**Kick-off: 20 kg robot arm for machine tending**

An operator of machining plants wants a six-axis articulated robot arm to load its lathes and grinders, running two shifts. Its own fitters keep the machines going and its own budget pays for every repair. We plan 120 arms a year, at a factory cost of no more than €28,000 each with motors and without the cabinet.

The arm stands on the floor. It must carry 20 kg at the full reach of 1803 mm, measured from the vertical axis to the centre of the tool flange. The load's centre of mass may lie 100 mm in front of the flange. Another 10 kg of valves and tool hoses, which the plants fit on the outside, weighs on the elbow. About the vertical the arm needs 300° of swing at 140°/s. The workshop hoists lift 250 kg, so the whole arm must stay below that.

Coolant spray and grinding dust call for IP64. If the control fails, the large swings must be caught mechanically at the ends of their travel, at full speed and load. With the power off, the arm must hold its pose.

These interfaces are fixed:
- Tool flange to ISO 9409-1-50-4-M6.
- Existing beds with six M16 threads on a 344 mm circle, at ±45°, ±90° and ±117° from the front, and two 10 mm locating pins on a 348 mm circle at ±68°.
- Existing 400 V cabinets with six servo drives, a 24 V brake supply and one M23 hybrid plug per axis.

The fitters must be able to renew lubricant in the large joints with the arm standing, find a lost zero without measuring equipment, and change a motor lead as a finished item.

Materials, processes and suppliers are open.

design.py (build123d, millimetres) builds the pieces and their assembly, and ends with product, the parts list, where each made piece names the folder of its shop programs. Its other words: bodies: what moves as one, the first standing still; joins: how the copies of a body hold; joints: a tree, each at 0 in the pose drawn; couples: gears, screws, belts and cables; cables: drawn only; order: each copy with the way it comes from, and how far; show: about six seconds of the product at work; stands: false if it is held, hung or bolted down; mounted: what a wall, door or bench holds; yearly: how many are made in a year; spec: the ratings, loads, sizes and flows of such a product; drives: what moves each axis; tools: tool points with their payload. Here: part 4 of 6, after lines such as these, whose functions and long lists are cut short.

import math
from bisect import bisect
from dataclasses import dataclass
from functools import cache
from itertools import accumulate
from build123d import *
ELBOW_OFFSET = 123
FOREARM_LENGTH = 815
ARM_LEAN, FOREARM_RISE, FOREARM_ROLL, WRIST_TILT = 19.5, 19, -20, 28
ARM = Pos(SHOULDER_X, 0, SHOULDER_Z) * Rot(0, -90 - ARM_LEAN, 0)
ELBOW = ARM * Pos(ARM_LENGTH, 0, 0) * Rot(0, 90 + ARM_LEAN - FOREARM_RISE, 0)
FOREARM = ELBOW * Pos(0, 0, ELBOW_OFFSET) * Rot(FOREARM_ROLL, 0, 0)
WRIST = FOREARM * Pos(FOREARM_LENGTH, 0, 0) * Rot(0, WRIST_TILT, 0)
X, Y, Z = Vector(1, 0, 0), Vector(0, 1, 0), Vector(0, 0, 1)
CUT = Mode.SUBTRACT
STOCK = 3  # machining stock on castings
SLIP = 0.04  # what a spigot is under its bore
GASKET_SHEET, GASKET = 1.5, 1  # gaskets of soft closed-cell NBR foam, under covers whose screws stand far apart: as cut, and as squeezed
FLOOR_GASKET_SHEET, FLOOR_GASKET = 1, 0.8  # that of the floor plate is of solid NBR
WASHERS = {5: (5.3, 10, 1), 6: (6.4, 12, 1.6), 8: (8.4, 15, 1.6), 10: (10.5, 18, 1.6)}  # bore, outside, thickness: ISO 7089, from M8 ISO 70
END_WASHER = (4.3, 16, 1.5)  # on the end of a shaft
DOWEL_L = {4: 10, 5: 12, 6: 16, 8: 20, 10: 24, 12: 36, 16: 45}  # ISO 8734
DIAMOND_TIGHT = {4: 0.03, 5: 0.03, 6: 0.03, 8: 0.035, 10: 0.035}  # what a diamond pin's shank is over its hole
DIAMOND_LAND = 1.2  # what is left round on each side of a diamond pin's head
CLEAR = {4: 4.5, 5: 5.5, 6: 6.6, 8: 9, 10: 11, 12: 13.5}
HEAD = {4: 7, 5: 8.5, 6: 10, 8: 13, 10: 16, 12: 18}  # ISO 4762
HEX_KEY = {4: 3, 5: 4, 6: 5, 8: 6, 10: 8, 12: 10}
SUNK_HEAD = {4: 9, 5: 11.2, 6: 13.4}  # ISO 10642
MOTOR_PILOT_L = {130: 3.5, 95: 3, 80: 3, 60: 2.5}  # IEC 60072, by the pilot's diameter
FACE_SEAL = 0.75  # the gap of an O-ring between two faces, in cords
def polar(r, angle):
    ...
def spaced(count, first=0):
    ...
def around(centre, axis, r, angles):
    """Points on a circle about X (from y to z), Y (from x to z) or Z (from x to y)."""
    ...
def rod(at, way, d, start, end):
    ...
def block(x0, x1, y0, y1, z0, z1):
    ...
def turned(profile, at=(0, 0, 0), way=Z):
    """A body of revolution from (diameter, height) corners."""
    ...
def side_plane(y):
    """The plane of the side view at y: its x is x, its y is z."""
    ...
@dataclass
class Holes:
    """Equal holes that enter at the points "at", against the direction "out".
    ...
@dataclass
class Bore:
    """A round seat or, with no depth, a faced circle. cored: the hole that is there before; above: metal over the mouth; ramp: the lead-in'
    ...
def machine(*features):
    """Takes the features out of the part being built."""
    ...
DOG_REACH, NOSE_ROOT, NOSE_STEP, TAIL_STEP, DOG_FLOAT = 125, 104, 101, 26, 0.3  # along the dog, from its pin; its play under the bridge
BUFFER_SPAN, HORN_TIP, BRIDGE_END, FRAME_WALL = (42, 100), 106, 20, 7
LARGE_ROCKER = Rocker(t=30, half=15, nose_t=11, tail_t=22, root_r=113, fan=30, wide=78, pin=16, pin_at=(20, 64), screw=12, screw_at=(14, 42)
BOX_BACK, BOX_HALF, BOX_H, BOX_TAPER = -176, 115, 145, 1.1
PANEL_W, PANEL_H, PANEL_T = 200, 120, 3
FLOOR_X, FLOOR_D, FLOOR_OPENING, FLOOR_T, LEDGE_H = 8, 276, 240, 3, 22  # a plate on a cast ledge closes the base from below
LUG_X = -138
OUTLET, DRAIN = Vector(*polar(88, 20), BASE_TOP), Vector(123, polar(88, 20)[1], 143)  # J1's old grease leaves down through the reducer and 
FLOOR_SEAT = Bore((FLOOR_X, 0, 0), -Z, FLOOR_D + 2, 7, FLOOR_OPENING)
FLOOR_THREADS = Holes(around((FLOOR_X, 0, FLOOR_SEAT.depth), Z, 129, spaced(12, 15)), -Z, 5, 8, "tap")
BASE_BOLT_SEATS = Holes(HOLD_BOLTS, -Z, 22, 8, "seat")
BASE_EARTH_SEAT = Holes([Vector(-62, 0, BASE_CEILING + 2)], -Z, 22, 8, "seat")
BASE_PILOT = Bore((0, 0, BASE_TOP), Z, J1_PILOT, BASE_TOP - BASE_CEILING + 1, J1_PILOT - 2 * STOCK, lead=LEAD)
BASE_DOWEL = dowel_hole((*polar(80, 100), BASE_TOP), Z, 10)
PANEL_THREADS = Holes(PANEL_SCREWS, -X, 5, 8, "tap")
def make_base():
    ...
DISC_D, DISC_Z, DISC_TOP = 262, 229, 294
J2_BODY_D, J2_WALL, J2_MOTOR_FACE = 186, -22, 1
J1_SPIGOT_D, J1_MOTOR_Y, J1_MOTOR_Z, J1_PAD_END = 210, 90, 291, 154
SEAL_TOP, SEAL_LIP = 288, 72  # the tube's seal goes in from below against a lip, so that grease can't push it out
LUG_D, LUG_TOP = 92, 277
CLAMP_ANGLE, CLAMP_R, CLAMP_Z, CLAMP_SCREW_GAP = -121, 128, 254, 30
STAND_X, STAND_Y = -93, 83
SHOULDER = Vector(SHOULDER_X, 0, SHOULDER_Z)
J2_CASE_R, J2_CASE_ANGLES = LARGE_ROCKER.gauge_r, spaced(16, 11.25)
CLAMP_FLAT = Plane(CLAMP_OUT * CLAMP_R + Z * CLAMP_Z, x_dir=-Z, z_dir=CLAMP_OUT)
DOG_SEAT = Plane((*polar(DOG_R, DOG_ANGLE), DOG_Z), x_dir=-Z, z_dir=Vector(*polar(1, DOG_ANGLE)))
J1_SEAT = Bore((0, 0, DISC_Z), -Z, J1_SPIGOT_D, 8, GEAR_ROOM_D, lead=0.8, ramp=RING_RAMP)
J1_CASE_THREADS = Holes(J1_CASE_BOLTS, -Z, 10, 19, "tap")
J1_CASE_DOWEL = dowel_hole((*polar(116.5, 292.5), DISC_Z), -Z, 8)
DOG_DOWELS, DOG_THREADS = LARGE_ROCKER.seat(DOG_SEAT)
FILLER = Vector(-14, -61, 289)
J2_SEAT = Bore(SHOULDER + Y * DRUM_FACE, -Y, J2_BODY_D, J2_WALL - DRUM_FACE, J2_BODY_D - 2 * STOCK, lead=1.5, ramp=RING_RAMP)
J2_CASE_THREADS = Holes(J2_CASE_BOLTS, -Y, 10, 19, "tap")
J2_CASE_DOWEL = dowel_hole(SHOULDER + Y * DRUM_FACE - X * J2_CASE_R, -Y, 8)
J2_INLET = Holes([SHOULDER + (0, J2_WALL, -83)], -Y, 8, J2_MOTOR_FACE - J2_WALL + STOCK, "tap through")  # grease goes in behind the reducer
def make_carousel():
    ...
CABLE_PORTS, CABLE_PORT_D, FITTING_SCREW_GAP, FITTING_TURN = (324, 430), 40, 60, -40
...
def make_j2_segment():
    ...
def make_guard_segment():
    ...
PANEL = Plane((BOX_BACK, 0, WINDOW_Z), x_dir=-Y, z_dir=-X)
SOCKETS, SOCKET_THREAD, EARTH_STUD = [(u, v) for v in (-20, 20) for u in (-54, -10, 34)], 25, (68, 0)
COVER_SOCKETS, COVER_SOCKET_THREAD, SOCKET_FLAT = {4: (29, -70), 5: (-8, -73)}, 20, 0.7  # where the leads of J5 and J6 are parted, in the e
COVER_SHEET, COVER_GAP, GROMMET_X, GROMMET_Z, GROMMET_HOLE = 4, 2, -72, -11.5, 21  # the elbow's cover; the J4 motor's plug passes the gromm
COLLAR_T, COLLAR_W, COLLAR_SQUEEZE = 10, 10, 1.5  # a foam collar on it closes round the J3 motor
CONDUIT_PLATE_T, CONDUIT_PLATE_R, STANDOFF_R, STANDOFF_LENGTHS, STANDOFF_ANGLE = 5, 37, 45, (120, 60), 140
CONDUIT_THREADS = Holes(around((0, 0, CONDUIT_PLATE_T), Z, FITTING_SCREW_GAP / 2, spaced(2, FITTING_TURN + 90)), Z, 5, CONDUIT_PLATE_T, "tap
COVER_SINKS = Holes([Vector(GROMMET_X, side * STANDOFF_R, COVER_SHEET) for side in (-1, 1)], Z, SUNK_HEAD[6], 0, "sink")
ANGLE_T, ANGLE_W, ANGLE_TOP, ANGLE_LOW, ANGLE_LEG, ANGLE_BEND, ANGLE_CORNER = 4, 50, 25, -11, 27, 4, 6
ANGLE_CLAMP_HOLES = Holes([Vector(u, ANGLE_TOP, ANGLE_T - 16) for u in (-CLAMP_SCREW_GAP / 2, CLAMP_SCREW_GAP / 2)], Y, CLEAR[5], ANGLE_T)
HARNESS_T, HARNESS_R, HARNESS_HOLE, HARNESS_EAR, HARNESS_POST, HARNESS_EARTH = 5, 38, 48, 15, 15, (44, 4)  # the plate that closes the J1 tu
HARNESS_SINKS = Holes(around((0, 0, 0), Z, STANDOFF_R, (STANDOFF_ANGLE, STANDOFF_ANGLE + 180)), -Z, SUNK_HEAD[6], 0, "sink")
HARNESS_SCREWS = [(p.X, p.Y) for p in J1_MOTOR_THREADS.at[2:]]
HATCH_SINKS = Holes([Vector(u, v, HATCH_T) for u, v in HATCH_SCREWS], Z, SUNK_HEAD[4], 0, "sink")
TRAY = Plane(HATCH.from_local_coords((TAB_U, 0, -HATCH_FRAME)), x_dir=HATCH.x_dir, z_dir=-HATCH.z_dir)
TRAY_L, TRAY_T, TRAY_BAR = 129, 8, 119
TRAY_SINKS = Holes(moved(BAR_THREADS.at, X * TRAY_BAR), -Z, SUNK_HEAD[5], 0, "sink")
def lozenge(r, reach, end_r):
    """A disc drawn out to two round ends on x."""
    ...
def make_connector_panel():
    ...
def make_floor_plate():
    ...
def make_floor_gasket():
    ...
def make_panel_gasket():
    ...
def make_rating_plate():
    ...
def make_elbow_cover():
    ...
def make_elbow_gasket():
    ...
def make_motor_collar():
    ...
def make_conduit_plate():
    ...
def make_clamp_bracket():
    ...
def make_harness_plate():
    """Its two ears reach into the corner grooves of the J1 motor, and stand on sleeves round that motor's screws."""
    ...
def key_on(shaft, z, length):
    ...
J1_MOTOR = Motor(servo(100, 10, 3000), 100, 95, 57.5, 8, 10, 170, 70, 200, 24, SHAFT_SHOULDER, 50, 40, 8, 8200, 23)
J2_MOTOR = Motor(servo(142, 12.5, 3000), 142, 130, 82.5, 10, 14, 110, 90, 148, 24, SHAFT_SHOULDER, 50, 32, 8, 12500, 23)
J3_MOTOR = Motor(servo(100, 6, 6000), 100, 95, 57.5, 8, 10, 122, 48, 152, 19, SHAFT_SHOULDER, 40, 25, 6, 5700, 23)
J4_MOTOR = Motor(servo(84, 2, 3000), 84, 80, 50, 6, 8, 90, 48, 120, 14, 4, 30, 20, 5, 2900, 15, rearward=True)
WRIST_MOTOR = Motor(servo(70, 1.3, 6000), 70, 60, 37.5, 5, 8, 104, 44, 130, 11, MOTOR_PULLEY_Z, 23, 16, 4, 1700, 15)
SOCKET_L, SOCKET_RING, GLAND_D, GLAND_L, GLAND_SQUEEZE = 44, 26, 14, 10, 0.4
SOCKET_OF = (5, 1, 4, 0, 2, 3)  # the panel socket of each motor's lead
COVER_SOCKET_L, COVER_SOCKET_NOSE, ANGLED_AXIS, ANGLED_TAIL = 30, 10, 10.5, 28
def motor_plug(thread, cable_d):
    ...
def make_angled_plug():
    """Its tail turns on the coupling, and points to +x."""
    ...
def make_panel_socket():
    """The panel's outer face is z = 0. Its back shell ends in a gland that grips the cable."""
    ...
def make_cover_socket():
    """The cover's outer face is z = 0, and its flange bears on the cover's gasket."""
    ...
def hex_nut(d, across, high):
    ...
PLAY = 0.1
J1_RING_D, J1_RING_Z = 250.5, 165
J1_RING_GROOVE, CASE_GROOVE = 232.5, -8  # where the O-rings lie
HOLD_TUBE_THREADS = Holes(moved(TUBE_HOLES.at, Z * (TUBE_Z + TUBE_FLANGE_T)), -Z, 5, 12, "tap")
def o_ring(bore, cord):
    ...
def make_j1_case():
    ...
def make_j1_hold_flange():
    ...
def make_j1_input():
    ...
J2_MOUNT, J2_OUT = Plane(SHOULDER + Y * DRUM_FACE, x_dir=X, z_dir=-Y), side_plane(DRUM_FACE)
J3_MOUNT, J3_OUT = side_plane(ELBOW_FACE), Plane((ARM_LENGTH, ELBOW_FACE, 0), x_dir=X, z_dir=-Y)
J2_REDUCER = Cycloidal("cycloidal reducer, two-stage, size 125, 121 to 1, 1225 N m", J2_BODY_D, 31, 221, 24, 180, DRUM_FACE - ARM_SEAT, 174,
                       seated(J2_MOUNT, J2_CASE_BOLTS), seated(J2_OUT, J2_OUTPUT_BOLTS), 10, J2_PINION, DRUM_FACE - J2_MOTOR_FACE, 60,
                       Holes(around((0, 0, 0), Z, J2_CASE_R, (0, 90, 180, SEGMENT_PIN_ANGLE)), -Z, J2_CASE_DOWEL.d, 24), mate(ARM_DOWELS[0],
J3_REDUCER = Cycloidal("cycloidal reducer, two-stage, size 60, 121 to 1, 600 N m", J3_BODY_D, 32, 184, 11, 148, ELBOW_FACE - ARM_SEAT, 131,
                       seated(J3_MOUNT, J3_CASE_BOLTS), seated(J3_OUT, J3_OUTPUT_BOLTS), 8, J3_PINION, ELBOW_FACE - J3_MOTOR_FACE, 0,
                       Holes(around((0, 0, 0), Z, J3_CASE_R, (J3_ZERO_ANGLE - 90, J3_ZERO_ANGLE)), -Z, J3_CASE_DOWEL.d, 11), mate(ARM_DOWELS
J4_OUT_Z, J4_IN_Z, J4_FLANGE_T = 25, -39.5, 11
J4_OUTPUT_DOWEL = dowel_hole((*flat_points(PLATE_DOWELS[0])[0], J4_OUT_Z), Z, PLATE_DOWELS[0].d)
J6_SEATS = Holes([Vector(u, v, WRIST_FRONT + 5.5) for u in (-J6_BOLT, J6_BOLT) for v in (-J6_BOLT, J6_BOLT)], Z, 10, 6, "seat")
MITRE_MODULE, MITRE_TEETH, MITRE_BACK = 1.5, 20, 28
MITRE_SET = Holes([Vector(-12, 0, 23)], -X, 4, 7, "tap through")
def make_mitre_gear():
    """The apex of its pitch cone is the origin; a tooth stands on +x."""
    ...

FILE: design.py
def timing_belt(length, teeth_1, teeth_2, centres):
    """An HTD 5M belt round pulleys at the origin and at x = centres, standing on z = 0."""
    r1, r2 = (n * BELT_PITCH / (2 * math.pi) for n in (teeth_1, teeth_2))
    wrap = math.acos((r1 - r2) / centres)
    first, run = r1 * (math.pi - wrap), centres * math.sin(wrap)

    def spot(s, inward):
        s, side = (s, 1) if s <= length / 2 else (length - s, -1)
        if s < first + run:
            a, along = max(math.pi - s / r1, wrap), max(s - first, 0)
            return (r1 - inward) * math.cos(a) + along * math.sin(a), side * ((r1 - inward) * math.sin(a) - along * math.cos(a))
        a = (length / 2 - s) / r2
        return centres + (r2 - inward) * math.cos(a), side * (r2 - inward) * math.sin(a)
    # ISO 13050 H5M: a round tooth 3.05 wide and 2.06 high, with a fillet of 0.43 on each side.
    tooth = [(-1.95, 0), (-1.65, 0.13), (-1.52, 0.43), (0, 2.06), (1.52, 0.43), (1.65, 0.13), (1.95, 0), (BELT_PITCH - 1.95, 0)]
    teeth = [[spot((s + ds) % length, BELT_LAND - 0.03 + high) for ds, high in tooth] for s in range(0, length, BELT_PITCH)]
    inside = Wire([edge for p in teeth for edge in (*(Edge.make_three_point_arc(*p[k:k + 3]) for k in (0, 2, 4)), Edge.make_line(*p[6:]))])
    back = [spot(s, -1.2) for s in (length - first, 0, first, first + run, length / 2, length - first - run)]
    with BuildPart() as belt:
        with BuildSketch():
            with BuildLine():
                ThreePointArc(*back[:3])
                Line(*back[2:4])
                ThreePointArc(*back[3:])
                Line(back[5], back[0])
            make_face()
            add(Face(inside), mode=CUT)
        extrude(amount=BELT_W, dir=Z)
    return belt.part


def bearing_ring(bore, outside, width, inner):
    """One ring of a ball bearing that stands on z = 0; the inner ring carries the balls' track."""
    a, b = bore + 0.32 * (outside - bore), bore + 0.68 * (outside - bore)
    gap = PLAY * (not inner)
    track = [(a + gap, 0), (a + gap, 0.25 * width - gap / 2), (b + gap, 0.25 * width - gap / 2), (b + gap, 0.75 * width + gap / 2), (a + gap, 0.75 * width + gap / 2), (a + gap, width)]
    with BuildPart() as ring:
        add(turned([(bore if inner else outside, 0), *track, (bore if inner else outside, width)]))
    return ring.part


def shaft_seal(shaft, outside, width):
    with BuildPart() as seal:
        add(turned([(shaft + 3, 0), (outside, 0), (outside, width), (outside - 3, width), (outside - 3, 2), (shaft + 6, 2), (shaft + 5, width - 1), (shaft + 2, width - 1), (shaft, width - 2.5), (shaft + 3, 2)]))
    return seal.part


V_RING_H, V_RING_GIVE = 7, 0.9  # as fitted; what its lip is bent, and its bore is stretched a side


def make_v_ring():
    """It grips the J1 tube, and its lip rubs under the harness plate."""
    with BuildPart() as ring:
        bore, top = TUBE_D - 2 * V_RING_GIVE, V_RING_H + V_RING_GIVE
        add(turned([(bore, 0), (TUBE_D + 6, 0), (TUBE_D + 10, 3.5), (TUBE_D + 3, 4), (TUBE_D + 11, top - 1.2), (TUBE_D + 10.4, top), (TUBE_D + 8, top), (bore, 4.6)]))
    return ring.part


# Where each cable passes the grommet over the J1 tube, and the conduits' fittings.
TUBE_LANES = {k: polar(15.5, angle) for k, angle in zip((1, 3, 5, 2, 0, 4), spaced(6, STANDOFF_ANGLE - 90))}
CONDUIT_LANES = {2: (0, 10.5), 3: (0, GROMMET_Z), 4: (-11.5, 0), 5: (11.5, 0)}
CONDUIT_D, FITTING_D, FITTING_T, FITTING_GRIP, FITTING_H, FITTING_SPIGOT, FITTING_BORE = 42, 50, 6, 14, 24, 6, 37  # the spigot lines the hole in the plate that carries it
# Each conduit ends in two swivels that turn on their fittings, so that no joint twists it. On the carousel, the fitting is an elbow of 45 degrees that leads it over the J1 motor.
SWIVEL_NECK, SWIVEL_COLLAR, SWIVEL_PLAY, SWIVEL_SEAT, SWIVEL_L = 42, 46, 0.2, 8, 24
FITTING_BEND, FITTING_BEND_R = 45, 50
FITTING_ARC = Edge.make_circle(FITTING_BEND_R, Plane((FITTING_BEND_R, 0, FITTING_H), x_dir=-X, z_dir=Y), 0, FITTING_BEND).rotate(Axis.Z, FITTING_TURN)
BENT_END = Plane(FITTING_ARC @ 1, z_dir=FITTING_ARC % 1).location
TIE_W, TIE_T, TIE_Z, TIE_LANE = 3.6, 1.2, 21, (FITTING_D + CABLE_D[6]) / 2  # ties hold the earth lead on the two fittings of the shoulder's conduit


def grommet(hole, wall, lanes):
    """A split rubber insert that grips each cable in a hole of its own."""
    with BuildPart() as insert:
        add(shaft_of([(hole + 4, -wall - 2), (hole + 4, -wall), (hole + 0.4, -wall), (hole + 0.4, 0), (hole + 5, 0), (hole + 3, 2)]))
        add([rod(at, Z, CABLE_D[k], -wall - 3, 3) for k, at in lanes.items()], mode=CUT)
    return insert.part


def flanged_fitting(turn, end, *bend):
    """It stands on z = 0, its flange turned by that angle."""
    with BuildPart() as fitting:
        extrude(lozenge(26, FITTING_SCREW_GAP / 2, 7).rotate(Axis.Z, turn), amount=FITTING_T, dir=Z)
        add(shaft_of([(CABLE_PORT_D - 0.4, -FITTING_SPIGOT), (CABLE_PORT_D - 0.4, 0), (FITTING_D, 0), (FITTING_D, FITTING_H)]))
        add([rod(at, Z, CABLE_D[k], -FITTING_SPIGOT - 1, FITTING_H) for k, at in CONDUIT_LANES.items()], mode=CUT)
        machine(Bore((0, 0, FITTING_H), Z, FITTING_BORE, FITTING_H - FITTING_GRIP), Holes(around((0, 0, FITTING_T), Z, FITTING_SCREW_GAP / 2, spaced(2, turn)), Z, CLEAR[5], FITTING_T))
        for path in bend:
            with BuildSketch(Plane.XY.offset(FITTING_H)):
                Circle(FITTING_D / 2)
                Circle(FITTING_BORE / 2, mode=CUT)
            sweep(path=path)
        add(end * shaft_of([(SWIVEL_NECK, 0), (SWIVEL_NECK, 3), (SWIVEL_COLLAR, 3), (SWIVEL_COLLAR, 6)], FITTING_BORE))
    return fitting.part


def make_conduit_fitting():
    return flanged_fitting(FITTING_TURN, Pos(0, 0, FITTING_H))


def make_conduit_elbow():
    return flanged_fitting(FITTING_TURN + 90, BENT_END, FITTING_ARC)


def make_conduit_swivel():
    """It runs on the collar of its fitting, and locks into the conduit's corrugations."""
    neck, collar, gap = SWIVEL_NECK + SWIVEL_PLAY, SWIVEL_COLLAR + SWIVEL_PLAY, SWIVEL_PLAY / 2
    with BuildPart() as swivel:
        add(turned([(neck, gap), (FITTING_D, gap), (FITTING_D, SWIVEL_L - 1), (FITTING_D - 2, SWIVEL_L), (CONDUIT_D + 2.5, SWIVEL_L), (CONDUIT_D + 0.5, SWIVEL_L - 2), (CONDUIT_D + 0.5, SWIVEL_SEAT),
                    (FITTING_BORE, SWIVEL_SEAT), (FITTING_BORE, 6 + gap), (collar, 6 + gap), (collar, 3 - gap), (neck, 3 - gap)]))
    return swivel.part


def make_vent_plug():
    with BuildPart() as plug:
        add(shaft_of([(VENTS[0].d - 1, -8), (VENTS[0].d, -7.5), (VENTS[0].d, 0), (VENT_D, 0), (VENT_D, VENT_H - 1), (VENT_D - 2, VENT_H)]))
    return plug.part


def make_cable_liner():
    """A split rubber sleeve with flared mouths; its middle is the origin."""
    d, end = CABLE_D[4], LINER_L / 2
    with BuildPart() as liner:
        add(turned([(LINER_D, -end), (LINER_D, end), (d + 2, end), (d, end - 3), (d, 3 - end), (d + 2, -end)]))
    return liner.part


def make_cable_tie():
    with BuildPart() as tie:
        for more, mode in ((TIE_T, Mode.ADD), (0, CUT)):
            with BuildSketch() as loop:
                add(lozenge(FITTING_D / 2 + more, TIE_LANE, CABLE_D[6] / 2 + more))
                split(bisect_by=Plane.YZ)
                Circle(FITTING_D / 2 + more)
            extrude(loop.sketch, amount=TIE_W / 2, both=True, mode=mode)
        add(block(-3, 3, FITTING_D / 2 + 0.4, FITTING_D / 2 + 5, -3, 3))
    return tie.part


def standoff_threads(length):
    return [Holes([Z * z], way, 6, 14, "tap") for z, way in ((0, -Z), (length, Z))]


def standoff(length):
    with BuildPart() as post:
        with BuildSketch():
            RegularPolygon(5, 6, major_radius=False)
        extrude(amount=length)
        machine(*standoff_threads(length))
    return post.part


@cache
def dowel(d):
    """Its middle is the origin."""
    half = DOWEL_L[d] / 2
    with BuildPart() as pin:
        add(shaft_of([(d - 0.6, -half), (d + 0.008, 1 - half), (d + 0.008, half - 1), (d - 0.6, half)]))
    return pin.part


@cache
def diamond_pin(d, shank):
    """A dowel whose head, at +z, is relieved along x and bears only on two lands. Its shank alone holds it, and is a tighter fit than a plain dowel's."""
    half, head, land = DOWEL_L[d] / 2, d - SLIP, DIAMOND_LAND / 2
    with BuildPart() as pin:
        add(shaft_of([(d - 0.6, -half), (shank, 1 - half), (shank, 0), (head, 0), (head, half - 1), (d - 1, half)]))
        with BuildSketch():
            Circle(d)
            Polygon((d / 3, 0), (land, d / 2), (-land, d / 2), (-d / 3, 0), (-land, -d / 2), (land, -d / 2), align=None, mode=CUT)
        extrude(amount=half, mode=CUT)
    return pin.part


@cache
def flat_ring(bore, outside, thickness):
    with BuildPart() as ring:
        add(shaft_of([(outside, 0), (outside, thickness)], bore))
    return ring.part


TERMINAL_T, TERMINAL_TUBE, TERMINAL_END = 1.7, 5.5, 18
LOCK_WASHER, NUT_H = (6.4, 10, 1), 5.2  # a serrated washer lies under each head and nut of the earth leads


def make_ring_terminal():
    """Its palm lies on z = 0; the wire leaves along +x."""
    with BuildPart() as terminal:
        with BuildSketch():
            Circle(5)
            Polygon((0, -5), (5, -5), (11, -2), (11, 2), (5, 5), (0, 5), align=None)
            Circle(3.2, mode=CUT)
        extrude(amount=TERMINAL_T)
        add(rod(Z * TERMINAL_TUBE / 2, X, TERMINAL_TUBE - 0.1, 10, TERMINAL_END))
        add(rod(Z * TERMINAL_TUBE / 2, X, 3.8, 11, TERMINAL_END + 1), mode=CUT)
    return terminal.part


def circlip(groove, thickness, bore, off_centre=0.5):
    with BuildPart() as clip:
        add(rod((0, 0, 0), Z, groove, 0, thickness))
        add([rod((off_centre, 0, 0), Z, bore, -1, 2), block(0, 20, -2.5, 2.5, -1, 2)], mode=CUT)
    return clip.part


def parallel_key(shaft):
    with BuildPart() as key:
        add(key_on(shaft, 0, 9.96))
    return key.part


CLAMP_BORE, CLAMP_AXIS, CLAMP_W, CLAMP_SEAT = 50, 39, 30, 9


def make_conduit_clamp():
    """It stands on z = 0, its bore along y."""
    with BuildPart() as clamp:
        with BuildSketch(side_plane(0)) as outline:
            Polygon((-27, 0), (32, 0), (40, 22), (42, 50), (0, 79), (-37, 49), (-35, 25), align=None)
            fillet(outline.vertices().group_by(Axis.Y)[-1], 33)
            with Locations((-39, CLAMP_AXIS)):
                Circle(6.5)
            with Locations((0, CLAMP_AXIS)):
                Circle(CLAMP_BORE / 2, mode=CUT)
        extrude(amount=CLAMP_W / 2, both=True)
        at = [Vector(x, 0, CLAMP_SEAT) for x in (-CLAMP_SCREW_GAP / 2, CLAMP_SCREW_GAP / 2)]
        machine(Holes(at, Z, 9.5, 70, "seat"), Holes(at, Z, CLEAR[5], CLAMP_SEAT))
    return clamp.part


@cache
def screw(standard, d, length):
    """The origin is the middle of the face that bears on the work, or of the top of a sunk or set screw; the shank points to -z."""
    shank = [(0, -length), (d - 1, -length), (d, 0.5 - length)]
    head, top, key, deep = {
        "ISO4762": lambda: ([(d, 0), (HEAD[d], 0), (HEAD[d], 0.9 * d), (0.9 * HEAD[d], d)], d, HEX_KEY[d], 0.55 * d),
        "ISO7380": lambda: ([(d, 0), (1.8 * d, 0), (1.8 * d, 0.1 * d), (1.5 * d, 0.35 * d), (0.9 * d, 0.55 * d)], 0.55 * d, 0.625 * d, 0.35 * d),
        "ISO10642": lambda: ([(d, (d - SUNK_HEAD[d]) / 2), (SUNK_HEAD[d], 0)], 0, 0.625 * d, 0.4 * d),
        "ISO4026": lambda: ([(d, 0)], 0, 0.5 * d, 0.4 * d),
        "DIN908": lambda: ([(d, 0), (25, 0), (25, 4)], 4, 10, 7.5)}[standard]()
    with BuildPart() as part:
        add(turned([*shank, *head, (0, top)]))
        with BuildSketch(Plane.XY.offset(top)):
            RegularPolygon(key / 2, 6, major_radius=False)
        extrude(amount=-deep, mode=CUT)
    return part.part


# ---------------------------------------------------------------- Places
HOME = Location()


def facing(at, out, x_dir=None):
    return Plane(at, x_dir=x_dir, z_dir=out).location


def world(frame, point):
    return (frame * Pos(Vector(point))).position


def heading(frame, way):
    return world(frame, way) - frame.position


def lift(z):
    return Pos(0, 0, z)


PANEL_FACE = PANEL.offset(GASKET + PANEL_T).location
GLAND_INSERTS_AT = [PANEL_FACE * Pos(*SOCKETS[k], -SOCKET_L) for k in SOCKET_OF[3:]]  # reducing inserts let the glands grip the thin leads of J4 to J6
BOX_SIDE = Pos(-135, -BOX_HALF - 1, -STOCK) * Rot(-BOX_TAPER, 0, 0) * facing((0, 0, 53), -Y, X)
J1_PINION_AT = facing((0, J1_MOTOR_Y, GEAR_Z), Z, -Y)

HARNESS_AT = lift(J1_MOTOR_Z + J1_MOTOR.flange + HARNESS_POST)
DRESS_AT, STAND_AT = Pos(LUG_X, 0, LUG_TOP), Pos(STAND_X, STAND_Y, LUG_TOP)
FLOOR_AT = facing((FLOOR_X, 0, FLOOR_SEAT.depth - FLOOR_GASKET), -Z, X)
DRAIN_AT = facing(DRAIN, X)
J2_AT, J3_AT = ARM * J2_OUT.location, ARM * J3_OUT.location
J2_CASE_AT, J3_CASE_AT = J2_MOUNT.location, ELBOW * J3_MOUNT.location
J2_PINION_AT, J3_PINION_AT = J2_AT * lift(J2_REDUCER.motor_z + SHAFT_SHOULDER), J3_AT * lift(J3_REDUCER.motor_z + SHAFT_SHOULDER)
LID_AT = ELBOW * side_plane(ELBOW_BACK + GASKET + COVER_SHEET).location
BRACKET_AT = ELBOW * BRACKET.location
CLAMPS_AT = [CLAMP_FLAT.location * Rot(0, 0, 180), STAND_AT * facing((0, 0, STAND_H), Z, -Y), BRACKET_AT * facing((0, ANGLE_TOP, ANGLE_CLAMP_HOLES.at[0].Z), Y, X)]
J4_MOTOR_AXIS = Vector(J4_MOTOR_X, J4_MOTOR_Y, J4_MOTOR_Z)
J4_BELT_LINE = Vector(0, J4_MOTOR_Y, J4_MOTOR_Z - ELBOW_OFFSET)
J4_PLATE_AT = ELBOW * facing(J4_MOTOR_AXIS, X, Y)
J4_ROTOR_AT = ELBOW * facing(J4_MOTOR_AXIS, X, J4_BELT_LINE)
J4_RIM_AT = J4_ROTOR_AT * lift(J4_MOTOR.shoulder + J4_MOTOR_PULLEY["hub_length"] + RIM_T + PULLEY_W)
J4_CASE_AT = ELBOW * facing(NECK + X * J4_SEAT_X, X, Y)
J4_INPUT_AT = ELBOW * facing(NECK + X * J4_SEAT_X, X, J4_BELT_LINE)
J4_PULLEY_AT = J4_INPUT_AT * facing((0, 0, J4_IN_Z + 2), -Z, X)
J4_BELT_AT = J4_INPUT_AT * lift(J4_MOTOR_X + J4_MOTOR.shoulder + J4_MOTOR_PULLEY["hub_length"] + RIM_T + (PULLEY_W - BELT_W) / 2 - J4_SEAT_X)
PLATE_AT = FOREARM * facing(X * PLATE_X, X, Y)
HATCH_AT = FOREARM * HATCH.offset(GASKET).location
# The J5 motor drives a belt in the near fork arm, the J6 motor one in the far arm.
WRIST_MOTORS = {NEAR: Vector(J5_MOTOR_X, 0, WRIST_MOTOR_Z), FAR: Vector(J6_MOTOR_X, 0, WRIST_MOTOR_Z)}
HANGERS_AT = {side: FOREARM * facing(at + Y * side * WRIST_MOTOR_FACES[side], Y * side, X * -side) for side, at in WRIST_MOTORS.items()}
SLIDES_AT = [FOREARM * Pos(at) for at in SLIDES.values()]
TRAY_AT = FOREARM * TRAY.location
BAR_AT = TRAY_AT * Pos(TRAY_BAR, 0, TRAY_T)
LINERS_AT = {side: BAR_AT * facing((0, side * BAR_LANE, (LINER_D - BAR_PINCH) / 2), X) for side in (NEAR, FAR)}
BELT_LID_AT = FOREARM * BELT_LID.offset(GASKET).location
WRIST_BELTS = {NEAR: J5_BELT, FAR: J6_BELT}
WRIST_ROTORS_AT = {side: FOREARM * facing(at, Y * side, at - FORK) * lift(WRIST_MOTOR_FACES[side]) * Rot(0, 0, 180 / WRIST_PULLEY_TEETH * (WRIST_BELTS[side] // BELT_PITCH % 2))
                   for side, at in WRIST_MOTORS.items()}
FORK_SHAFTS_AT = {side: FOREARM * facing(FORK, Y * side, at - FORK) for side, at in WRIST_MOTORS.items()}
MOTOR_PULLEYS_AT = [at * lift(MOTOR_PULLEY_Z) for at in WRIST_ROTORS_AT.values()]
PULLEYS_AT = [at * lift(PULLEY_Y[side]) for side, at in FORK_SHAFTS_AT.items()]
WRIST_RIM_Z = WRIST_PULLEY["hub_length"] + RIM_T + PULLEY_W
BELTS_AT = [at * lift(WRIST_RIM_Z - (PULLEY_W + BELT_W) / 2) for at in PULLEYS_AT]
COVERS_AT = [FOREARM * facing(FORK + Y * side * FORK_FACE, Y * side, X) for side in (NEAR, FAR)]
J5_CASE_AT = FOREARM * side_plane(J5_SEAT_Y).location * Pos(FOREARM_LENGTH, 0, 0)
J5_INPUT_AT = FORK_SHAFTS_AT[NEAR] * lift(-J5_SEAT_Y)
J5_PULLEY_AT = J5_INPUT_AT * lift(J5_TEETH_Z)
SMALL_SEALS_AT = [J5_CASE_AT * facing(Z * (CAP_FOOT + SMALL_SEAL_W), -Z), WRIST * facing(Y * (TRUNNION_END + SMALL_SEAL_W), -Y)]  # their open sides face the grease
TRUNNION_AT, J6_AT = WRIST * facing((0, 0, 0), Y, X), WRIST * facing((0, 0, 0), X, Y)
MITRE_PHASE = 180 / MITRE_TEETH + (180 - math.degrees(math.atan2(WRIST_MOTOR_Z, FOREARM_LENGTH - J6_MOTOR_X)) + WRIST_TILT) % (360 / MITRE_TEETH)
J6_INPUT_AT = J6_AT * Rot(0, 0, MITRE_PHASE)
MOTORS = {"J1": (J1_MOTOR, facing((0, J1_MOTOR_Y, J1_MOTOR_Z), -Z, X)), "J2": (J2_MOTOR, facing(SHOULDER + Y * J2_MOTOR_FACE, -Y, Z)),
          "J3": (J3_MOTOR, ELBOW * facing(Y * J3_MOTOR_FACE, -Y, X)), "J4": (J4_MOTOR, J4_PLATE_AT * Rot(0, 0, 90)),
          "J5": (WRIST_MOTOR, HANGERS_AT[NEAR] * Rot(0, 0, 180)), "J6": (WRIST_MOTOR, HANGERS_AT[FAR] * Rot(0, 0, -90))}
PLUGS_AT = [at * motor.socket.location for motor, at in MOTORS.values()]
GROMMET_AT = LID_AT * facing((GROMMET_X, GROMMET_Z, 0), -Z, X)
COVER_SOCKETS_AT = {k: LID_AT * facing((x, z, 0), -Z, -X) for k, (x, z) in COVER_SOCKETS.items()}
ANGLED_PLUGS_AT = {k: at * lift(COVER_SOCKET_NOSE) * Rot(0, 0, angle) for (k, at), angle in zip(COVER_SOCKETS_AT.items(), (-35, 20))}
ANCHORS_AT = [HARNESS_AT * lift(HARNESS_T) * Rot(0, 0, STANDOFF_ANGLE), LID_AT * facing((GROMMET_X, 0, 0), -Z, -Y)]  # where the conduits' plates stand, on carousel and elbow
STANDOFFS_AT = [[at * Pos(side * STANDOFF_R, 0, 0) for side in (-1, 1)] for at in ANCHORS_AT]
CONDUIT_PLATES_AT = [at * lift(length) for at, length in zip(ANCHORS_AT, STANDOFF_LENGTHS)]
PORTS_AT = [ARM * facing(face.at, Y, -X) for face in PORT_FACES]
FITTINGS_AT = [CONDUIT_PLATES_AT[0] * lift(CONDUIT_PLATE_T), *PORTS_AT, CONDUIT_PLATES_AT[1] * lift(CONDUIT_PLATE_T) * Rot(0, 0, 90)]
SWIVELS_AT = [FITTINGS_AT[0] * BENT_END, *(at * lift(FITTING_H) for at in FITTINGS_AT[1:])]
SWIVEL_BODIES = ("carousel", "upper arm", "upper arm", "elbow")
TIES_AT = [at * lift(TIE_Z) * Rot(0, 0, angle) for at, angle in zip(FITTINGS_AT, (FITTING_TURN + 180, 90))]
SEGMENTS_AT = [at * lift(reducer.flange_t) * Rot(0, 0, stop.middle - 90) for at, reducer, stop in ((J2_CASE_AT, J2_REDUCER, J2_STOP), (J3_CASE_AT, J3_REDUCER, J3_STOP))]
ROCKERS = [(LARGE_ROCKER, DOG_SEAT.location), *((stop.rocker, ARM * stop.plane.location) for stop in ARM_STOPS)]  # of J1, J2 and J3
DOGS_AT = [at * lift(DOG_FLOAT / 2) for _, at in ROCKERS]
BUFFERS_AT = [place for rocker, at in ROCKERS for place in (at, at * lift(rocker.t) * Rot(180, 0, 0))]
LANDING_AT = ROCKERS[1][1] * Pos(LARGE_ROCKER.on_horn(HORN_TIP)[0], LARGE_ROCKER.wide, 0.5)
WRIST_PORTS_AT = [WRIST * facing(port.at[0], port.out) for port in WRIST_PORTS]
MITRES_AT = [FORK_SHAFTS_AT[FAR], J6_INPUT_AT]
GREASE_PORTS_AT = [facing(J2_INLET.at[0] + Y * (J2_MOTOR_FACE - J2_WALL), Y), ELBOW * facing(J3_INLET, -X)]
ARM_OUTLETS_AT = [ARM * facing(p, -Y) for p in ARM_OUTLET_SEATS.at]
# The ends of the two earth leads: panel to base, carousel to upper arm.
TERMINALS_AT = [PANEL_FACE * facing((*EARTH_STUD, -PANEL_T), -Z, -Y), facing(BASE_EARTH_SEAT.at[0], -Z, X),
                HARNESS_AT * facing((*HARNESS_EARTH, HARNESS_T), Z, -Y), ARM * facing(ARM_EARTH_THREAD.at[0], Y, -X)]
EARTH_HEADS_AT = [at * lift(TERMINAL_T + LOCK_WASHER[2]) for at in TERMINALS_AT]
# The first nut locks the stud to the panel for good; the cabinet's earth goes between the two washers under the second.
STUD_AT, EARTH_STEP = PANEL_FACE * Pos(*EARTH_STUD), LOCK_WASHER[2]
EARTH_NUTS_AT = [STUD_AT * lift(EARTH_STEP), HARNESS_AT * facing((*HARNESS_EARTH, -EARTH_STEP), -Z), STUD_AT * lift(NUT_H + 3 * EARTH_STEP)]
EARTH_WASHERS_AT = [*(at * lift(-EARTH_STEP) for at in EARTH_HEADS_AT + EARTH_NUTS_AT), EARTH_NUTS_AT[2] * lift(-2 * EARTH_STEP)]

# ---------------------------------------------------------------- Screws
BLACK, BRIGHT, ZINC_FLAKE = "blackened steel", "stainless steel", "zinc flake steel"


def over(frame, holes, by=0, which=slice(None)):
    """The heads' places, "by" over the mouths of these holes."""
    return [frame * facing(Vector(p) + holes.out * by, holes.out) for p in holes.at[which]]


def motor_screws(joint):
    motor, at = MOTORS[joint]
    return [at * facing(p, -Z) for p in motor.bolts]


def clamp_screws(at):
    return [at * Pos(x, 0, CLAMP_SEAT) for x in (-CLAMP_SCREW_GAP / 2, CLAMP_SCREW_GAP / 2)]


def frame_screws(k):
    rocker, at = ROCKERS[k]
    return over(at, rocker.frame_holes[1])


def washer_t(d):
    return WASHERS[d][2]


J2_SEGMENT_BOLTS, J3_SEGMENT_BOLTS = ([angles.index(a) for a in stop.bolts] for stop, angles in ((J2_STOP, J2_CASE_ANGLES), (J3_STOP, J3_CASE_ANGLES)))
SCREWS = {  # standard, thread, length, finish, places
    "Base screw": ("ISO4762", 12, 40, BLACK, over(HOME, BASE_BOLT_SEATS)),
    "Floor screw": ("ISO7380", 5, 10, BRIGHT, over(HOME, FLOOR_THREADS, FLOOR_GASKET + FLOOR_T)),
    "Outlet screw": ("ISO7380", 8, 10, BLACK, [DRAIN_AT * lift(1)]),
    "Panel screw": ("ISO7380", 5, 10, BLACK, over(HOME, PANEL_THREADS, GASKET + PANEL_T)),
    "Earth stud": ("ISO4762", 6, 25, BRIGHT, EARTH_HEADS_AT[:1]),
    "Earth screw": ("ISO4762", 6, 12, BRIGHT, EARTH_HEADS_AT[1::2]),
    "Harness earth screw": ("ISO4762", 6, 16, BRIGHT, EARTH_HEADS_AT[2:3]),
    "Tube screw": ("ISO4762", 5, 16, BLACK, over(HOME, HOLD_TUBE_THREADS, TUBE_FLANGE_T)),
    "Gear screw": ("ISO4762", 5, 16, BLACK, over(lift(GEAR_Z), GEAR_SEATS)),
    "J1 case screw": ("ISO4762", 10, 80, BLACK, over(HOME, J1_CASE_THREADS, DISC_Z - J1_RING_Z)),
    "Dog screw": ("ISO4762", 12, 50, BLACK, frame_screws(0)),
    "J2 dog screw": ("ISO4762", 12, 50, BLACK, frame_screws(1)),
    "J3 dog screw": ("ISO4762", 10, 25, BLACK, frame_screws(2)),
    "J1 pinion screw": ("ISO4026", 6, 6, BLACK, over(J1_PINION_AT, J1_PINION_SET, 6 - (J1_PINION_HUB - J1_SHAFT + 0.02) / 2)),
    "J1 motor screw": ("ISO4762", 8, 20, BLACK, [at for at in motor_screws("J1") if at.position.Y > J1_MOTOR_Y]),
    "Harness plate screw": ("ISO4762", 8, 40, BLACK, [HARNESS_AT * Pos(x, y, HARNESS_T) for x, y in HARNESS_SCREWS]),
    "Standoff screw": ("ISO10642", 6, 16, BRIGHT, over(HARNESS_AT, HARNESS_SINKS) + over(LID_AT, COVER_SINKS)),
    "Conduit plate screw": ("ISO4762", 6, 16, BRIGHT, [at * Pos(side * STANDOFF_R, 0, CONDUIT_PLATE_T) for at in CONDUIT_PLATES_AT for side in (-1, 1)]),
    "Fitting screw": ("ISO4762", 5, 12, BRIGHT, [place for at in CONDUIT_PLATES_AT for place in over(at, CONDUIT_THREADS, FITTING_T)]),
    "Port screw": ("ISO4762", 5, 16, BRIGHT, over(ARM, PORT_THREADS, FITTING_T)),
    "Dress plate screw": ("ISO4762", 6, 12, BRIGHT, over(DRESS_AT, DRESS_SEATS)),
    "Stand screw": ("ISO4762", 6, 20, BLACK, over(STAND_AT, STAND_SEATS)),
    "Rim clamp screw": ("ISO4762", 5, 16, BLACK, clamp_screws(CLAMPS_AT[0])),
    "Stand clamp screw": ("ISO4762", 5, 16, BLACK, clamp_screws(CLAMPS_AT[1])),
    "J2 case screw": ("ISO4762", 10, 40, BLACK, [at for k, at in enumerate(over(HOME, J2_CASE_THREADS, J2_REDUCER.flange_t)) if k not in J2_SEGMENT_BOLTS]),
    "Segment screw": ("ISO4762", 10, 50, BLACK, over(SEGMENTS_AT[0], J2_STOP.seats)),
    "J2 output screw": ("ISO4762", 10, 30, BLACK, over(ARM, ARM_BOLT_SEATS[0], washer_t(10))),
    "J2 pinion screw": ("ISO4762", 8, 50, BLACK, [J2_PINION_AT * lift(J2_PINION["end"])]),
    "J2 motor screw": ("ISO4762", 10, 25, BLACK, motor_screws("J2")),
    "Grease screw": ("ISO7380", 8, 10, BRIGHT, [at * lift(1) for at in GREASE_PORTS_AT]),
    "Arm outlet screw": ("ISO7380", 6, 12, BLACK, [at * lift(1) for at in ARM_OUTLETS_AT]),
    "Arm plug": ("ISO4026", 6, 8, BRIGHT, [at for threads in ARM_CLAMP_THREADS[::3] for at in over(ARM, threads, -1)]),
    "Arm blanking screw": ("ISO4026", 6, 8, BLACK, [at for threads in ARM_CLAMP_THREADS[1:3] for at in over(ARM, threads, -1)]),
    "J3 case screw": ("ISO4762", 8, 30, BLACK, [at for k, at in enumerate(over(ELBOW, J3_CASE_THREADS, J3_REDUCER.flange_t)) if k not in J3_SEGMENT_BOLTS]),
    "Guard screw": ("ISO4762", 8, 40, ZINC_FLAKE, over(SEGMENTS_AT[1], J3_STOP.seats)[::4]),
    "Short guard screw": ("ISO4762", 8, 30, ZINC_FLAKE, over(SEGMENTS_AT[1], GUARD_SEATS)),
    "J3 output screw": ("ISO4762", 8, 30, BLACK, over(ARM, ARM_BOLT_SEATS[1], washer_t(8))),
    "J3 pinion screw": ("ISO4762", 6, 40, BLACK, [J3_PINION_AT * lift(J3_PINION["end"])]),
    "J3 motor screw": ("ISO4762", 8, 20, BLACK, motor_screws("J3")),
    "Elbow cover screw": ("ISO7380", 4, 12, BRIGHT, over(ELBOW, COVER_THREADS, GASKET + COVER_SHEET)),
    "Bracket screw": ("ISO7380", 6, 12, BRIGHT, over(ELBOW, BRACKET_THREADS, ANGLE_T)),
    "Elbow clamp screw": ("ISO4762", 5, 20, BRIGHT, clamp_screws(CLAMPS_AT[2])),
    "Carrier screw": ("ISO4762", 6, 25, BLACK, over(ELBOW, CARRIER_SEATS)),
    "Motor plate screw": ("ISO4762", 6, 35, BLACK, [ELBOW * facing(CARRIER_SLOT_SEAT.floor.origin + Y * y - Z * washer_t(6), -Z) for y in J4_PLATE_SCREWS]),
    "J4 motor screw": ("ISO4762", 6, 16, BLACK, motor_screws("J4")),
    "J4 rim screw": ("ISO10642", 5, 16, BLACK, [J4_RIM_AT * lift(RIM_T)]),
    "J4 pulley screw": ("ISO7380", 4, 20, BLACK, over(J4_PULLEY_AT, J4_PULLEY_HOLES)),
    "J4 case screw": ("ISO4762", 5, 20, BLACK, over(ELBOW, J4_CASE_THREADS, J4_FLANGE_T)),
    "J4 output screw": ("ISO4762", 5, 20, BLACK, over(PLATE_AT, PLATE_HOLES)),
    "Root screw": ("ISO4762", 6, 25, BLACK, over(PLATE_AT, PLATE_THREADS, ROOT_SEAT - ROOT_X + washer_t(6))),
    "Cable clamp screw": ("ISO10642", 5, 20, BRIGHT, over(TRAY_AT, TRAY_SINKS)),
    "Tray screw": ("ISO10642", 5, 16, BRIGHT, over(FOREARM, TAB_SINKS)),
    "J5 motor screw": ("ISO4762", 5, 16, BLACK, motor_screws("J5")),
    "J6 motor screw": ("ISO4762", 5, 16, BLACK, motor_screws("J6")),
    "Pulley screw": ("ISO4026", 4, 5, BLACK, [over(at, MOTOR_PULLEY_SET, 5 - (MOTOR_PULLEY["hub"] - MOTOR_PULLEY["shaft"] + 0.02) / 2)[0] for at in MOTOR_PULLEYS_AT]),
    "Tongue screw": ("ISO4762", 6, 28, BLACK, [place for at in SLIDES_AT for place in over(at, TONGUE_SEATS)]),
    "Slot screw": ("ISO4762", 5, 14, BLACK, [at * Pos(p + Z * (SLIDE_T - SLIDE_SINK + washer_t(5))) for at in SLIDES_AT for p in SLIDE_SCREWS]),
    "Draw screw": ("ISO4762", 5, 25, BLACK, [over(at, DRAW_THREAD, -DRAW_LUG[0] - SLIDE_L / 2 + washer_t(5))[0] for at in SLIDES_AT]),
    "Rim screw": ("ISO10642", 4, 12, BLACK, [PULLEYS_AT[1] * lift(WRIST_RIM_Z + RIM_T)]),
    "J5 pulley screw": ("ISO4762", 4, 10, BLACK, [J5_PULLEY_AT * lift(J5_PULLEY["length"] + END_WASHER[2])]),
    "Input flange screw": ("ISO10642", 4, 8, BLACK, over(J5_INPUT_AT, INPUT_SINKS)),
    "Input cap screw": ("ISO10642", 4, 12, BLACK, over(J5_CASE_AT, CAP_SINKS)),
    "Oil screw": ("ISO7380", 5, 8, BLACK, over(J5_CASE_AT, CAP_PORTS, 1)),
    "Belt lid screw": ("ISO7380", 4, 10, BRIGHT, over(FOREARM, BELT_LID_THREADS, GASKET + BELT_LID_T)),

    "J5 case screw": ("ISO4762", 4, 14, BLACK, over(FOREARM, J5_CASE_THREADS, J5_FLANGE_T)),
    "J5 output screw": ("ISO4762", 6, 16, BLACK, over(WRIST, WRIST_HOLES)),
    "Trunnion screw": ("ISO4762", 4, 35, BLACK, over(TRUNNION_AT, TRUNNION_SEATS)),
    "Mitre screw": ("ISO4026", 4, 6, BLACK, [over(at, MITRE_SET, 6 - MITRE_SET.depth - 0.01)[0] for at in MITRES_AT]),
    "Wrist grease screw": ("ISO7380", 6, 12, BLACK, [at * lift(1) for at in WRIST_PORTS_AT]),
    "J6 case screw": ("ISO4762", 5, 16, BLACK, over(J6_AT, J6_SEATS)),
    "Near cover screw": ("ISO7380", 4, 10, BRIGHT, over(COVERS_AT[0], COVER_HOLES)),
    "Far cover screw": ("ISO7380", 4, 10, BRIGHT, over(COVERS_AT[1], COVER_HOLES)),
    "Hatch screw": ("ISO10642", 4, 12, BLACK, over(HATCH_AT, HATCH_SINKS)),
    "Blanking screw": ("ISO4026", 5, 6, BLACK, [at for threads in PAD_THREADS for at in over(FOREARM, threads, -1.5)]),
    "Drain screw": ("ISO10642", 6, 12, BRIGHT, over(FOREARM, PLUG_SINKS)),
}
# Hardened washers lie under the screws that clamp the aluminium links, and under those in slots.
WASHED = {"J2 washer": "J2 output screw", "J3 washer": "J3 output screw", "Root washer": "Root screw", "Motor plate washer": "Motor plate screw", "Slot washer": "Slot screw", "Draw washer": "Draw screw"}
DOWELS = {  # the piece that it is pressed into, that piece's place, and its hole there
    "Base dowel": ("Base", HOME, BASE_DOWEL), "J1 case dowel": ("Carousel", HOME, J1_CASE_DOWEL), "Dog dowel": ("Carousel", HOME, DOG_DOWELS), "J2 case dowel": ("Carousel", HOME, J2_CASE_DOWEL),
    "J2 output dowel": ("Upper arm", ARM, ARM_DOWELS[0]), "J3 output dowel": ("Upper arm", ARM, ARM_DOWELS[1]), "J3 case dowel": ("Elbow", ELBOW, J3_CASE_DOWEL),
    "J4 case dowel": ("Elbow", ELBOW, J4_CASE_DOWEL), "J4 output dowel": ("J4 output", PLATE_AT * lift(J4_SEAT_X - PLATE_X), J4_OUTPUT_DOWEL), "Root dowel": ("J4 output plate", PLATE_AT, PLATE_DOWELS[1]),
    "J5 case dowel": ("Forearm", FOREARM, J5_CASE_DOWEL), "J5 output dowel": ("Wrist housing", WRIST, WRIST_DOWELS[0]), "Trunnion dowel": ("Wrist housing", WRIST, WRIST_DOWELS[1]),
    "J2 dog dowel": ("Upper arm", ARM, STOP_DOWELS[0]), "J3 dog dowel": ("Upper arm", ARM, STOP_DOWELS[1]), "Segment dowel": ("J2 segment", SEGMENTS_AT[0], SEGMENT_DOWEL),
}
# Where a pilot centres the joint, the dowel only clocks it: it is a diamond pin, pressed in with its relief toward this point of the pilot's axis
PILOTS = {"Base dowel": BASE_PILOT.at, "J1 case dowel": J1_SEAT.at, "J2 case dowel": J2_SEAT.at, "J2 output dowel": ARM_PILOTS[0].at, "J3 output dowel": ARM_PILOTS[1].at,
          "J3 case dowel": J3_SEAT.at, "J4 case dowel": J4_SEAT.at, "J4 output dowel": (0, 0, J4_OUT_Z), "Root dowel": (0, 0, PLATE_T), "J5 case dowel": J5_SEAT.at,
          "J5 output dowel": (0, NEAR * WRIST_HALF, 0), "Trunnion dowel": WRIST_ROOM.at}


def washers(name):
    _, d, _, _, places = SCREWS[WASHED[name]]
    return [at * lift(-washer_t(d)) * flat_ring(*WASHERS[d]) for at in places]


def dowel_name(name):
    hole = DOWELS[name][2]
    d = round(hole.d)
    if name in PILOTS:
        return f"diamond locating pin {d} x {DOWEL_L[d]}, shank ground to {hole.d + DIAMOND_TIGHT[d]:g}, hardened"
    return f"locating dowel ISO 8734 A, {d} m6 x {DOWEL_L[d]}, hardened"


def dowels(name):
    _, frame, hole = DOWELS[name]
    d = round(hole.d)
    if name in PILOTS:
        return [frame * facing(p, hole.out, p - Vector(PILOTS[name])) * diamond_pin(d, hole.d + DIAMOND_TIGHT[d]) for p in hole.at]
    return [at * dowel(d) for at in over(frame, hole, DOWEL_L[d] / 2 + 0.5 - hole.depth if hole.kind == "ream" else 0)]


def screws(name):
    standard, d, length, _, places = SCREWS[name]
    return [at * screw(standard, d, length) for at in places]


if __name__ == "__main__":
    socket, socket_nut, socket_ring, clamp = make_panel_socket(), hex_nut(SOCKET_THREAD, 30, 4), o_ring(SOCKET_RING, 1.5), make_conduit_clamp()
    plug, wrist_plug = motor_plug(J1_MOTOR.plug, CABLE_D[0]), motor_plug(WRIST_MOTOR.plug, CABLE_D[4])
    cover_socket, cover_nut, angled_plug, liner = make_cover_socket(), hex_nut(COVER_SOCKET_THREAD, 24, 4), make_angled_plug(), make_cable_liner()
    fitting, swivel, conduit_plate, (long_standoff, short_standoff) = make_conduit_fitting(), make_conduit_swivel(), make_conduit_plate(), map(standoff, STANDOFF_LENGTHS)
    dog, dog_frame, buffer, j3_buffer = make_stop_dog(), make_stop_frame(), make_stop_buffer(), make_j3_stop_buffer()
    terminal, earth_nut, clamp_nut, outlet_ring = make_ring_terminal(), hex_nut(6, 10, NUT_H), hex_nut(5, 8, 6.2), o_ring(8, 1.5)
    earth_washer, copper_ring, wrist_ring, post = flat_ring(*LOCK_WASHER), flat_ring(8.2, 12, 1), flat_ring(6.2, 10, 1), flat_ring(8.4, HARNESS_EAR, HARNESS_POST)
    j2_crank, j3_crank, mitre_gear, wrist_stator, wrist_rotor = J2_REDUCER.crank(), J3_REDUCER.crank(), make_mitre_gear(), WRIST_MOTOR.stator(), WRIST_MOTOR.rotor()
    motor_pulley, hanger, slide, small_seal = make_wrist_motor_pulley(), make_motor_bracket(), make_motor_slide(), shaft_seal(SEAL_TRACK, SMALL_SEAL_D, SMALL_SEAL_W)
    cover, cover_ring, vent_plug = make_wrist_cover(), o_ring(COVER_GROOVE[0], 2), make_vent_plug()
    cross_inner, cross_outer = bearing_ring(12, 28, 8, True), bearing_ring(12, 28, 8, False)
    input_inner, input_outer, input_spacer, small_key = bearing_ring(*INPUT_BEARING, True), bearing_ring(*INPUT_BEARING, False), make_input_spacer(), parallel_key(INPUT_KEY[0])
    assembly = Compound(children=[
        HOME * make_base(),  # Base-1
        BOX_SIDE * make_rating_plate(),  # Rating plate-1
        FLOOR_AT * lift(-FLOOR_GASKET_SHEET) * make_floor_gasket(),  # Floor gasket-1
        FLOOR_AT * make_floor_plate(),  # Floor plate-1
        *screws("Floor screw"),  # Floor screw
        *dowels("Base dowel"),  # Base dowel
        Pos(OUTLET) * lift(-FACE_SEAL) * o_ring(10, 2),  # Outlet O-ring-1
        *screws("Outlet screw"),  # Outlet screw
        PANEL.offset(GASKET - GASKET_SHEET).location * make_panel_gasket(),  # Panel gasket-1
        PANEL.offset(GASKET).location * make_connector_panel(),  # Connector panel-1
        *screws("Panel screw"),  # Panel screw
        *[PANEL_FACE * Pos(u, v) * socket for u, v in SOCKETS],  # Panel socket
        *[PANEL_FACE * Pos(u, v, -PANEL_T - FACE_SEAL * 0.75) * socket_ring for u, v in SOCKETS],  # Socket O-ring
        *[PANEL_FACE * Pos(u, v) * socket_nut for u, v in SOCKETS],  # Socket nut
        *[at * flat_ring(CABLE_D[3], GLAND_D + GLAND_SQUEEZE, GLAND_L) for at in GLAND_INSERTS_AT],  # Gland insert
        *screws("Earth stud"),  # Earth stud
        *[at * earth_nut for at in EARTH_NUTS_AT],  # Earth nut
        *[at * earth_washer for at in EARTH_WASHERS_AT],  # Earth washer
        *[at * terminal for at in TERMINALS_AT],  # Ring terminal
        *screws("Earth screw"),  # Earth screw
        HOME * make_j1_hold_flange(),  # J1 hold flange-1
        *screws("Base screw"),  # Base screw
        lift(TUBE_Z) * make_cable_tube(),  # Cable tube-1
        lift(TUBE_Z + TUBE_RING) * o_ring(TUBE_D + SLIP - 3.1, 2),  # Tube O-ring-1
        *screws("Tube screw"),  # Tube screw
        HARNESS_AT * lift(-V_RING_H) * make_v_ring(),  # Tube V-ring-1
        HOME * make_j1_input(),  # J1 input sleeve-1
        lift(GEAR_Z) * make_centre_gear(),  # Centre gear-1
        *screws("Gear screw"),  # Gear screw
        lift(GEAR_Z + GEAR_SHOULDER_H) * bearing_ring(80, 100, 10, True),  # Gear bearing inner ring-1
        lift(GEAR_Z + GEAR_SHOULDER_H) * bearing_ring(80, 100, 10, False),  # Gear bearing outer ring-1
        HOME * make_j1_case(),  # J1 case-1
        lift(J1_RING_GROOVE) * o_ring(J1_SPIGOT_D - 3.1, 2),  # J1 O-ring-1
        *screws("J1 case screw"),  # J1 case screw
        HOME * make_carousel(),  # Carousel-1
        *dowels("J1 case dowel"),  # J1 case dowel
        *dowels("Dog dowel"),  # Dog dowel
        *[at * dog for at in DOGS_AT[:2]],  # Stop dog
        *[at * dog_frame for _, at in ROCKERS[:2]],  # Stop frame
        *screws("Dog screw"),  # Dog screw
        *[at * buffer for at in BUFFERS_AT[:4]],  # Stop buffer
        facing(Z * SEAL_TOP, -Z) * shaft_seal(60, 80, 8),  # Tube seal-1
        Pos(FILLER) * flat_ring(20.2, 24, 1.5),  # Filler ring-1
        Pos(FILLER) * lift(1.5) * screw("DIN908", 20, 14),  # Filler plug-1
        Pos(0, J1_MOTOR_Y, J1_MOTOR_Z - MOTOR_PILOT_L[95] - FACE_SEAL) * o_ring(90, 2),  # J1 motor O-ring-1
        MOTORS["J1"][1] * J1_MOTOR.stator(),  # J1 stator-1
        facing((0, J1_MOTOR_Y, J1_MOTOR_Z), -Z, -Y) * J1_MOTOR.rotor(),  # J1 rotor-1
        J1_PINION_AT * make_j1_pinion(),  # J1 pinion-1
        *screws("J1 pinion screw"),  # J1 pinion screw
        *screws("J1 motor screw"),  # J1 motor screw
        *[HARNESS_AT * Pos(x, y, -HARNESS_POST) * post for x, y in HARNESS_SCREWS],  # Harness post
        HARNESS_AT * make_harness_plate(),  # Harness plate-1
        *screws("Harness plate screw"),  # Harness plate screw
        HARNESS_AT * lift(HARNESS_T) * grommet(HARNESS_HOLE, HARNESS_T, TUBE_LANES),  # Harness grommet-1
        *screws("Harness earth screw"),  # Harness earth screw
        *[at * long_standoff for at in STANDOFFS_AT[0]],  # Long standoff
        *[at * short_standoff for at in STANDOFFS_AT[1]],  # Standoff
        *screws("Standoff screw"),  # Standoff screw
        *[at * conduit_plate for at in CONDUIT_PLATES_AT],  # Conduit plate
        *screws("Conduit plate screw"),  # Conduit plate screw
        FITTINGS_AT[0] * make_conduit_elbow(),  # Conduit elbow-1
        *[at * fitting for at in FITTINGS_AT[1:]],  # Conduit fitting
        *[at * swivel for at in SWIVELS_AT],  # Conduit swivel
        *[at * make_cable_tie() for at in TIES_AT],  # Cable tie
        *screws("Fitting screw"),  # Fitting screw
        *screws("Port screw"),  # Port screw
        DRESS_AT * make_dress_plate(),  # Dress plate-1
        DRESS_AT * make_hose_bush(),  # Hose bush-1
        *screws("Dress plate screw"),  # Dress plate screw
        STAND_AT * make_clamp_stand(),  # Clamp stand-1
        *screws("Stand screw"),  # Stand screw
        *[at * clamp for at in CLAMPS_AT],  # Conduit clamp
        *screws("Rim clamp screw"),  # Rim clamp screw
        CLAMPS_AT[0] * facing((0, -19, CLAMP_AXIS), Y) * flat_ring(41, CLAMP_BORE, 38),  # Clamp insert-1
        *screws("Stand clamp screw"),  # Stand clamp screw
        J2_CASE_AT * J2_REDUCER.case(),  # J2 case-1
        J2_CASE_AT * lift(CASE_GROOVE) * o_ring(J2_BODY_D - 4.65, 3),  # J2 O-ring-1
        *screws("J2 case screw"),  # J2 case screw
        *dowels("J2 case dowel"),  # J2 case dowel
        SEGMENTS_AT[0] * make_j2_segment(),  # J2 segment-1
        *screws("Segment screw"),  # Segment screw
        *dowels("Segment dowel"),  # Segment dowel
        J2_AT * J2_REDUCER.output(),  # J2 output-1
        *[J2_AT * at * j2_crank for at in J2_REDUCER.cranks],  # J2 crank gear
        MOTORS["J2"][1] * J2_MOTOR.stator(),  # J2 stator-1
        J2_AT * lift(J2_REDUCER.motor_z) * J2_MOTOR.rotor(),  # J2 rotor-1
        J2_PINION_AT * make_j2_pinion(),  # J2 pinion-1
        *screws("J2 pinion screw"),  # J2 pinion screw
        *screws("J2 motor screw"),  # J2 motor screw
        MOTORS["J2"][1] * lift(FACE_SEAL) * o_ring(J2_MOTOR.pilot + 0.4, 2),  # J2 motor O-ring-1
        *[at * copper_ring for at in (*GREASE_PORTS_AT, DRAIN_AT)],  # Grease ring
        *screws("Grease screw"),  # Grease screw
        ARM * make_upper_arm(),  # Upper arm-1
        *screws("Arm plug"),  # Arm plug
        *screws("Arm blanking screw"),  # Arm blanking screw
        *dowels("J2 dog dowel"),  # J2 dog dowel
        *screws("J2 dog screw"),  # J2 dog screw
        LANDING_AT * make_landing_buffer(),  # Landing buffer-1
        *dowels("J3 dog dowel"),  # J3 dog dowel
        DOGS_AT[2] * make_j3_stop_dog(),  # J3 stop dog-1
        ROCKERS[2][1] * make_j3_stop_frame(),  # J3 stop frame-1
        *[at * j3_buffer for at in BUFFERS_AT[4:]],  # J3 stop buffer
        *screws("J3 dog screw"),  # J3 dog screw
        *[at * outlet_ring for at in over(ARM, ARM_OUTLET_RINGS, FACE_SEAL * 0.75)],  # Arm outlet O-ring
        *[at * wrist_ring for at in ARM_OUTLETS_AT],  # Arm outlet ring
        *screws("Arm outlet screw"),  # Arm outlet screw
        *dowels("J2 output dowel"),  # J2 output dowel
        *dowels("J3 output dowel"),  # J3 output dowel
        *washers("J2 washer"),  # J2 washer
        *washers("J3 washer"),  # J3 washer
        *screws("J2 output screw"),  # J2 output screw
        *screws("J3 output screw"),  # J3 output screw
        J3_AT * J3_REDUCER.output(),  # J3 output-1
        *[J3_AT * at * j3_crank for at in J3_REDUCER.cranks],  # J3 crank gear
        J3_CASE_AT * J3_REDUCER.case(),  # J3 case-1
        J3_CASE_AT * lift(CASE_GROOVE) * o_ring(J3_BODY_D - 4.65, 3),  # J3 O-ring-1
        SEGMENTS_AT[1] * make_guard_segment(),  # Guard segment-1
        *screws("J3 case screw"),  # J3 case screw
        *screws("Guard screw"),  # Guard screw
        *screws("Short guard screw"),  # Short guard screw
        ELBOW * make_elbow(),  # Elbow-1
        *dowels("J3 case dowel"),  # J3 case dowel
        *dowels("J4 case dowel"),  # J4 case dowel
        MOTORS["J3"][1] * J3_MOTOR.stator(),  # J3 stator-1
        J3_AT * lift(J3_REDUCER.motor_z) * J3_MOTOR.rotor(),  # J3 rotor-1
        J3_PINION_AT * make_j3_pinion(),  # J3 pinion-1
        *screws("J3 pinion screw"),  # J3 pinion screw
        *screws("J3 motor screw"),  # J3 motor screw
        MOTORS["J3"][1] * lift(FACE_SEAL * 0.75) * o_ring(J3_MOTOR.pilot + 0.4, 1.5),  # J3 motor O-ring-1
        LID_AT * lift(COVER_SHEET) * make_elbow_gasket(),  # Elbow gasket-1
        LID_AT * make_elbow_cover(),  # Elbow cover-1
        LID_AT * lift(-COLLAR_T) * make_motor_collar(),  # Motor collar-1
        GROMMET_AT * grommet(GROMMET_HOLE, COVER_SHEET + GASKET_SHEET, {3: (0, 0)}),  # Cover grommet-1
        *[at * cover_socket for at in COVER_SOCKETS_AT.values()],  # Cover socket
        *[at * cover_nut for at in COVER_SOCKETS_AT.values()],  # Cover socket nut
        *[at * angled_plug for at in ANGLED_PLUGS_AT.values()],  # Angled plug
        *screws("Elbow cover screw"),  # Elbow cover screw
        BRACKET_AT * make_clamp_bracket(),  # Clamp bracket-1
        *screws("Bracket screw"),  # Bracket screw
        *screws("Elbow clamp screw"),  # Elbow clamp screw
        *[BRACKET_AT * facing(p, -Y, X) * clamp_nut for p in ANGLE_CLAMP_HOLES.from_behind().at],  # Clamp nut
        ELBOW * make_j4_carrier(),  # J4 carrier-1
        *screws("Carrier screw"),  # Carrier screw
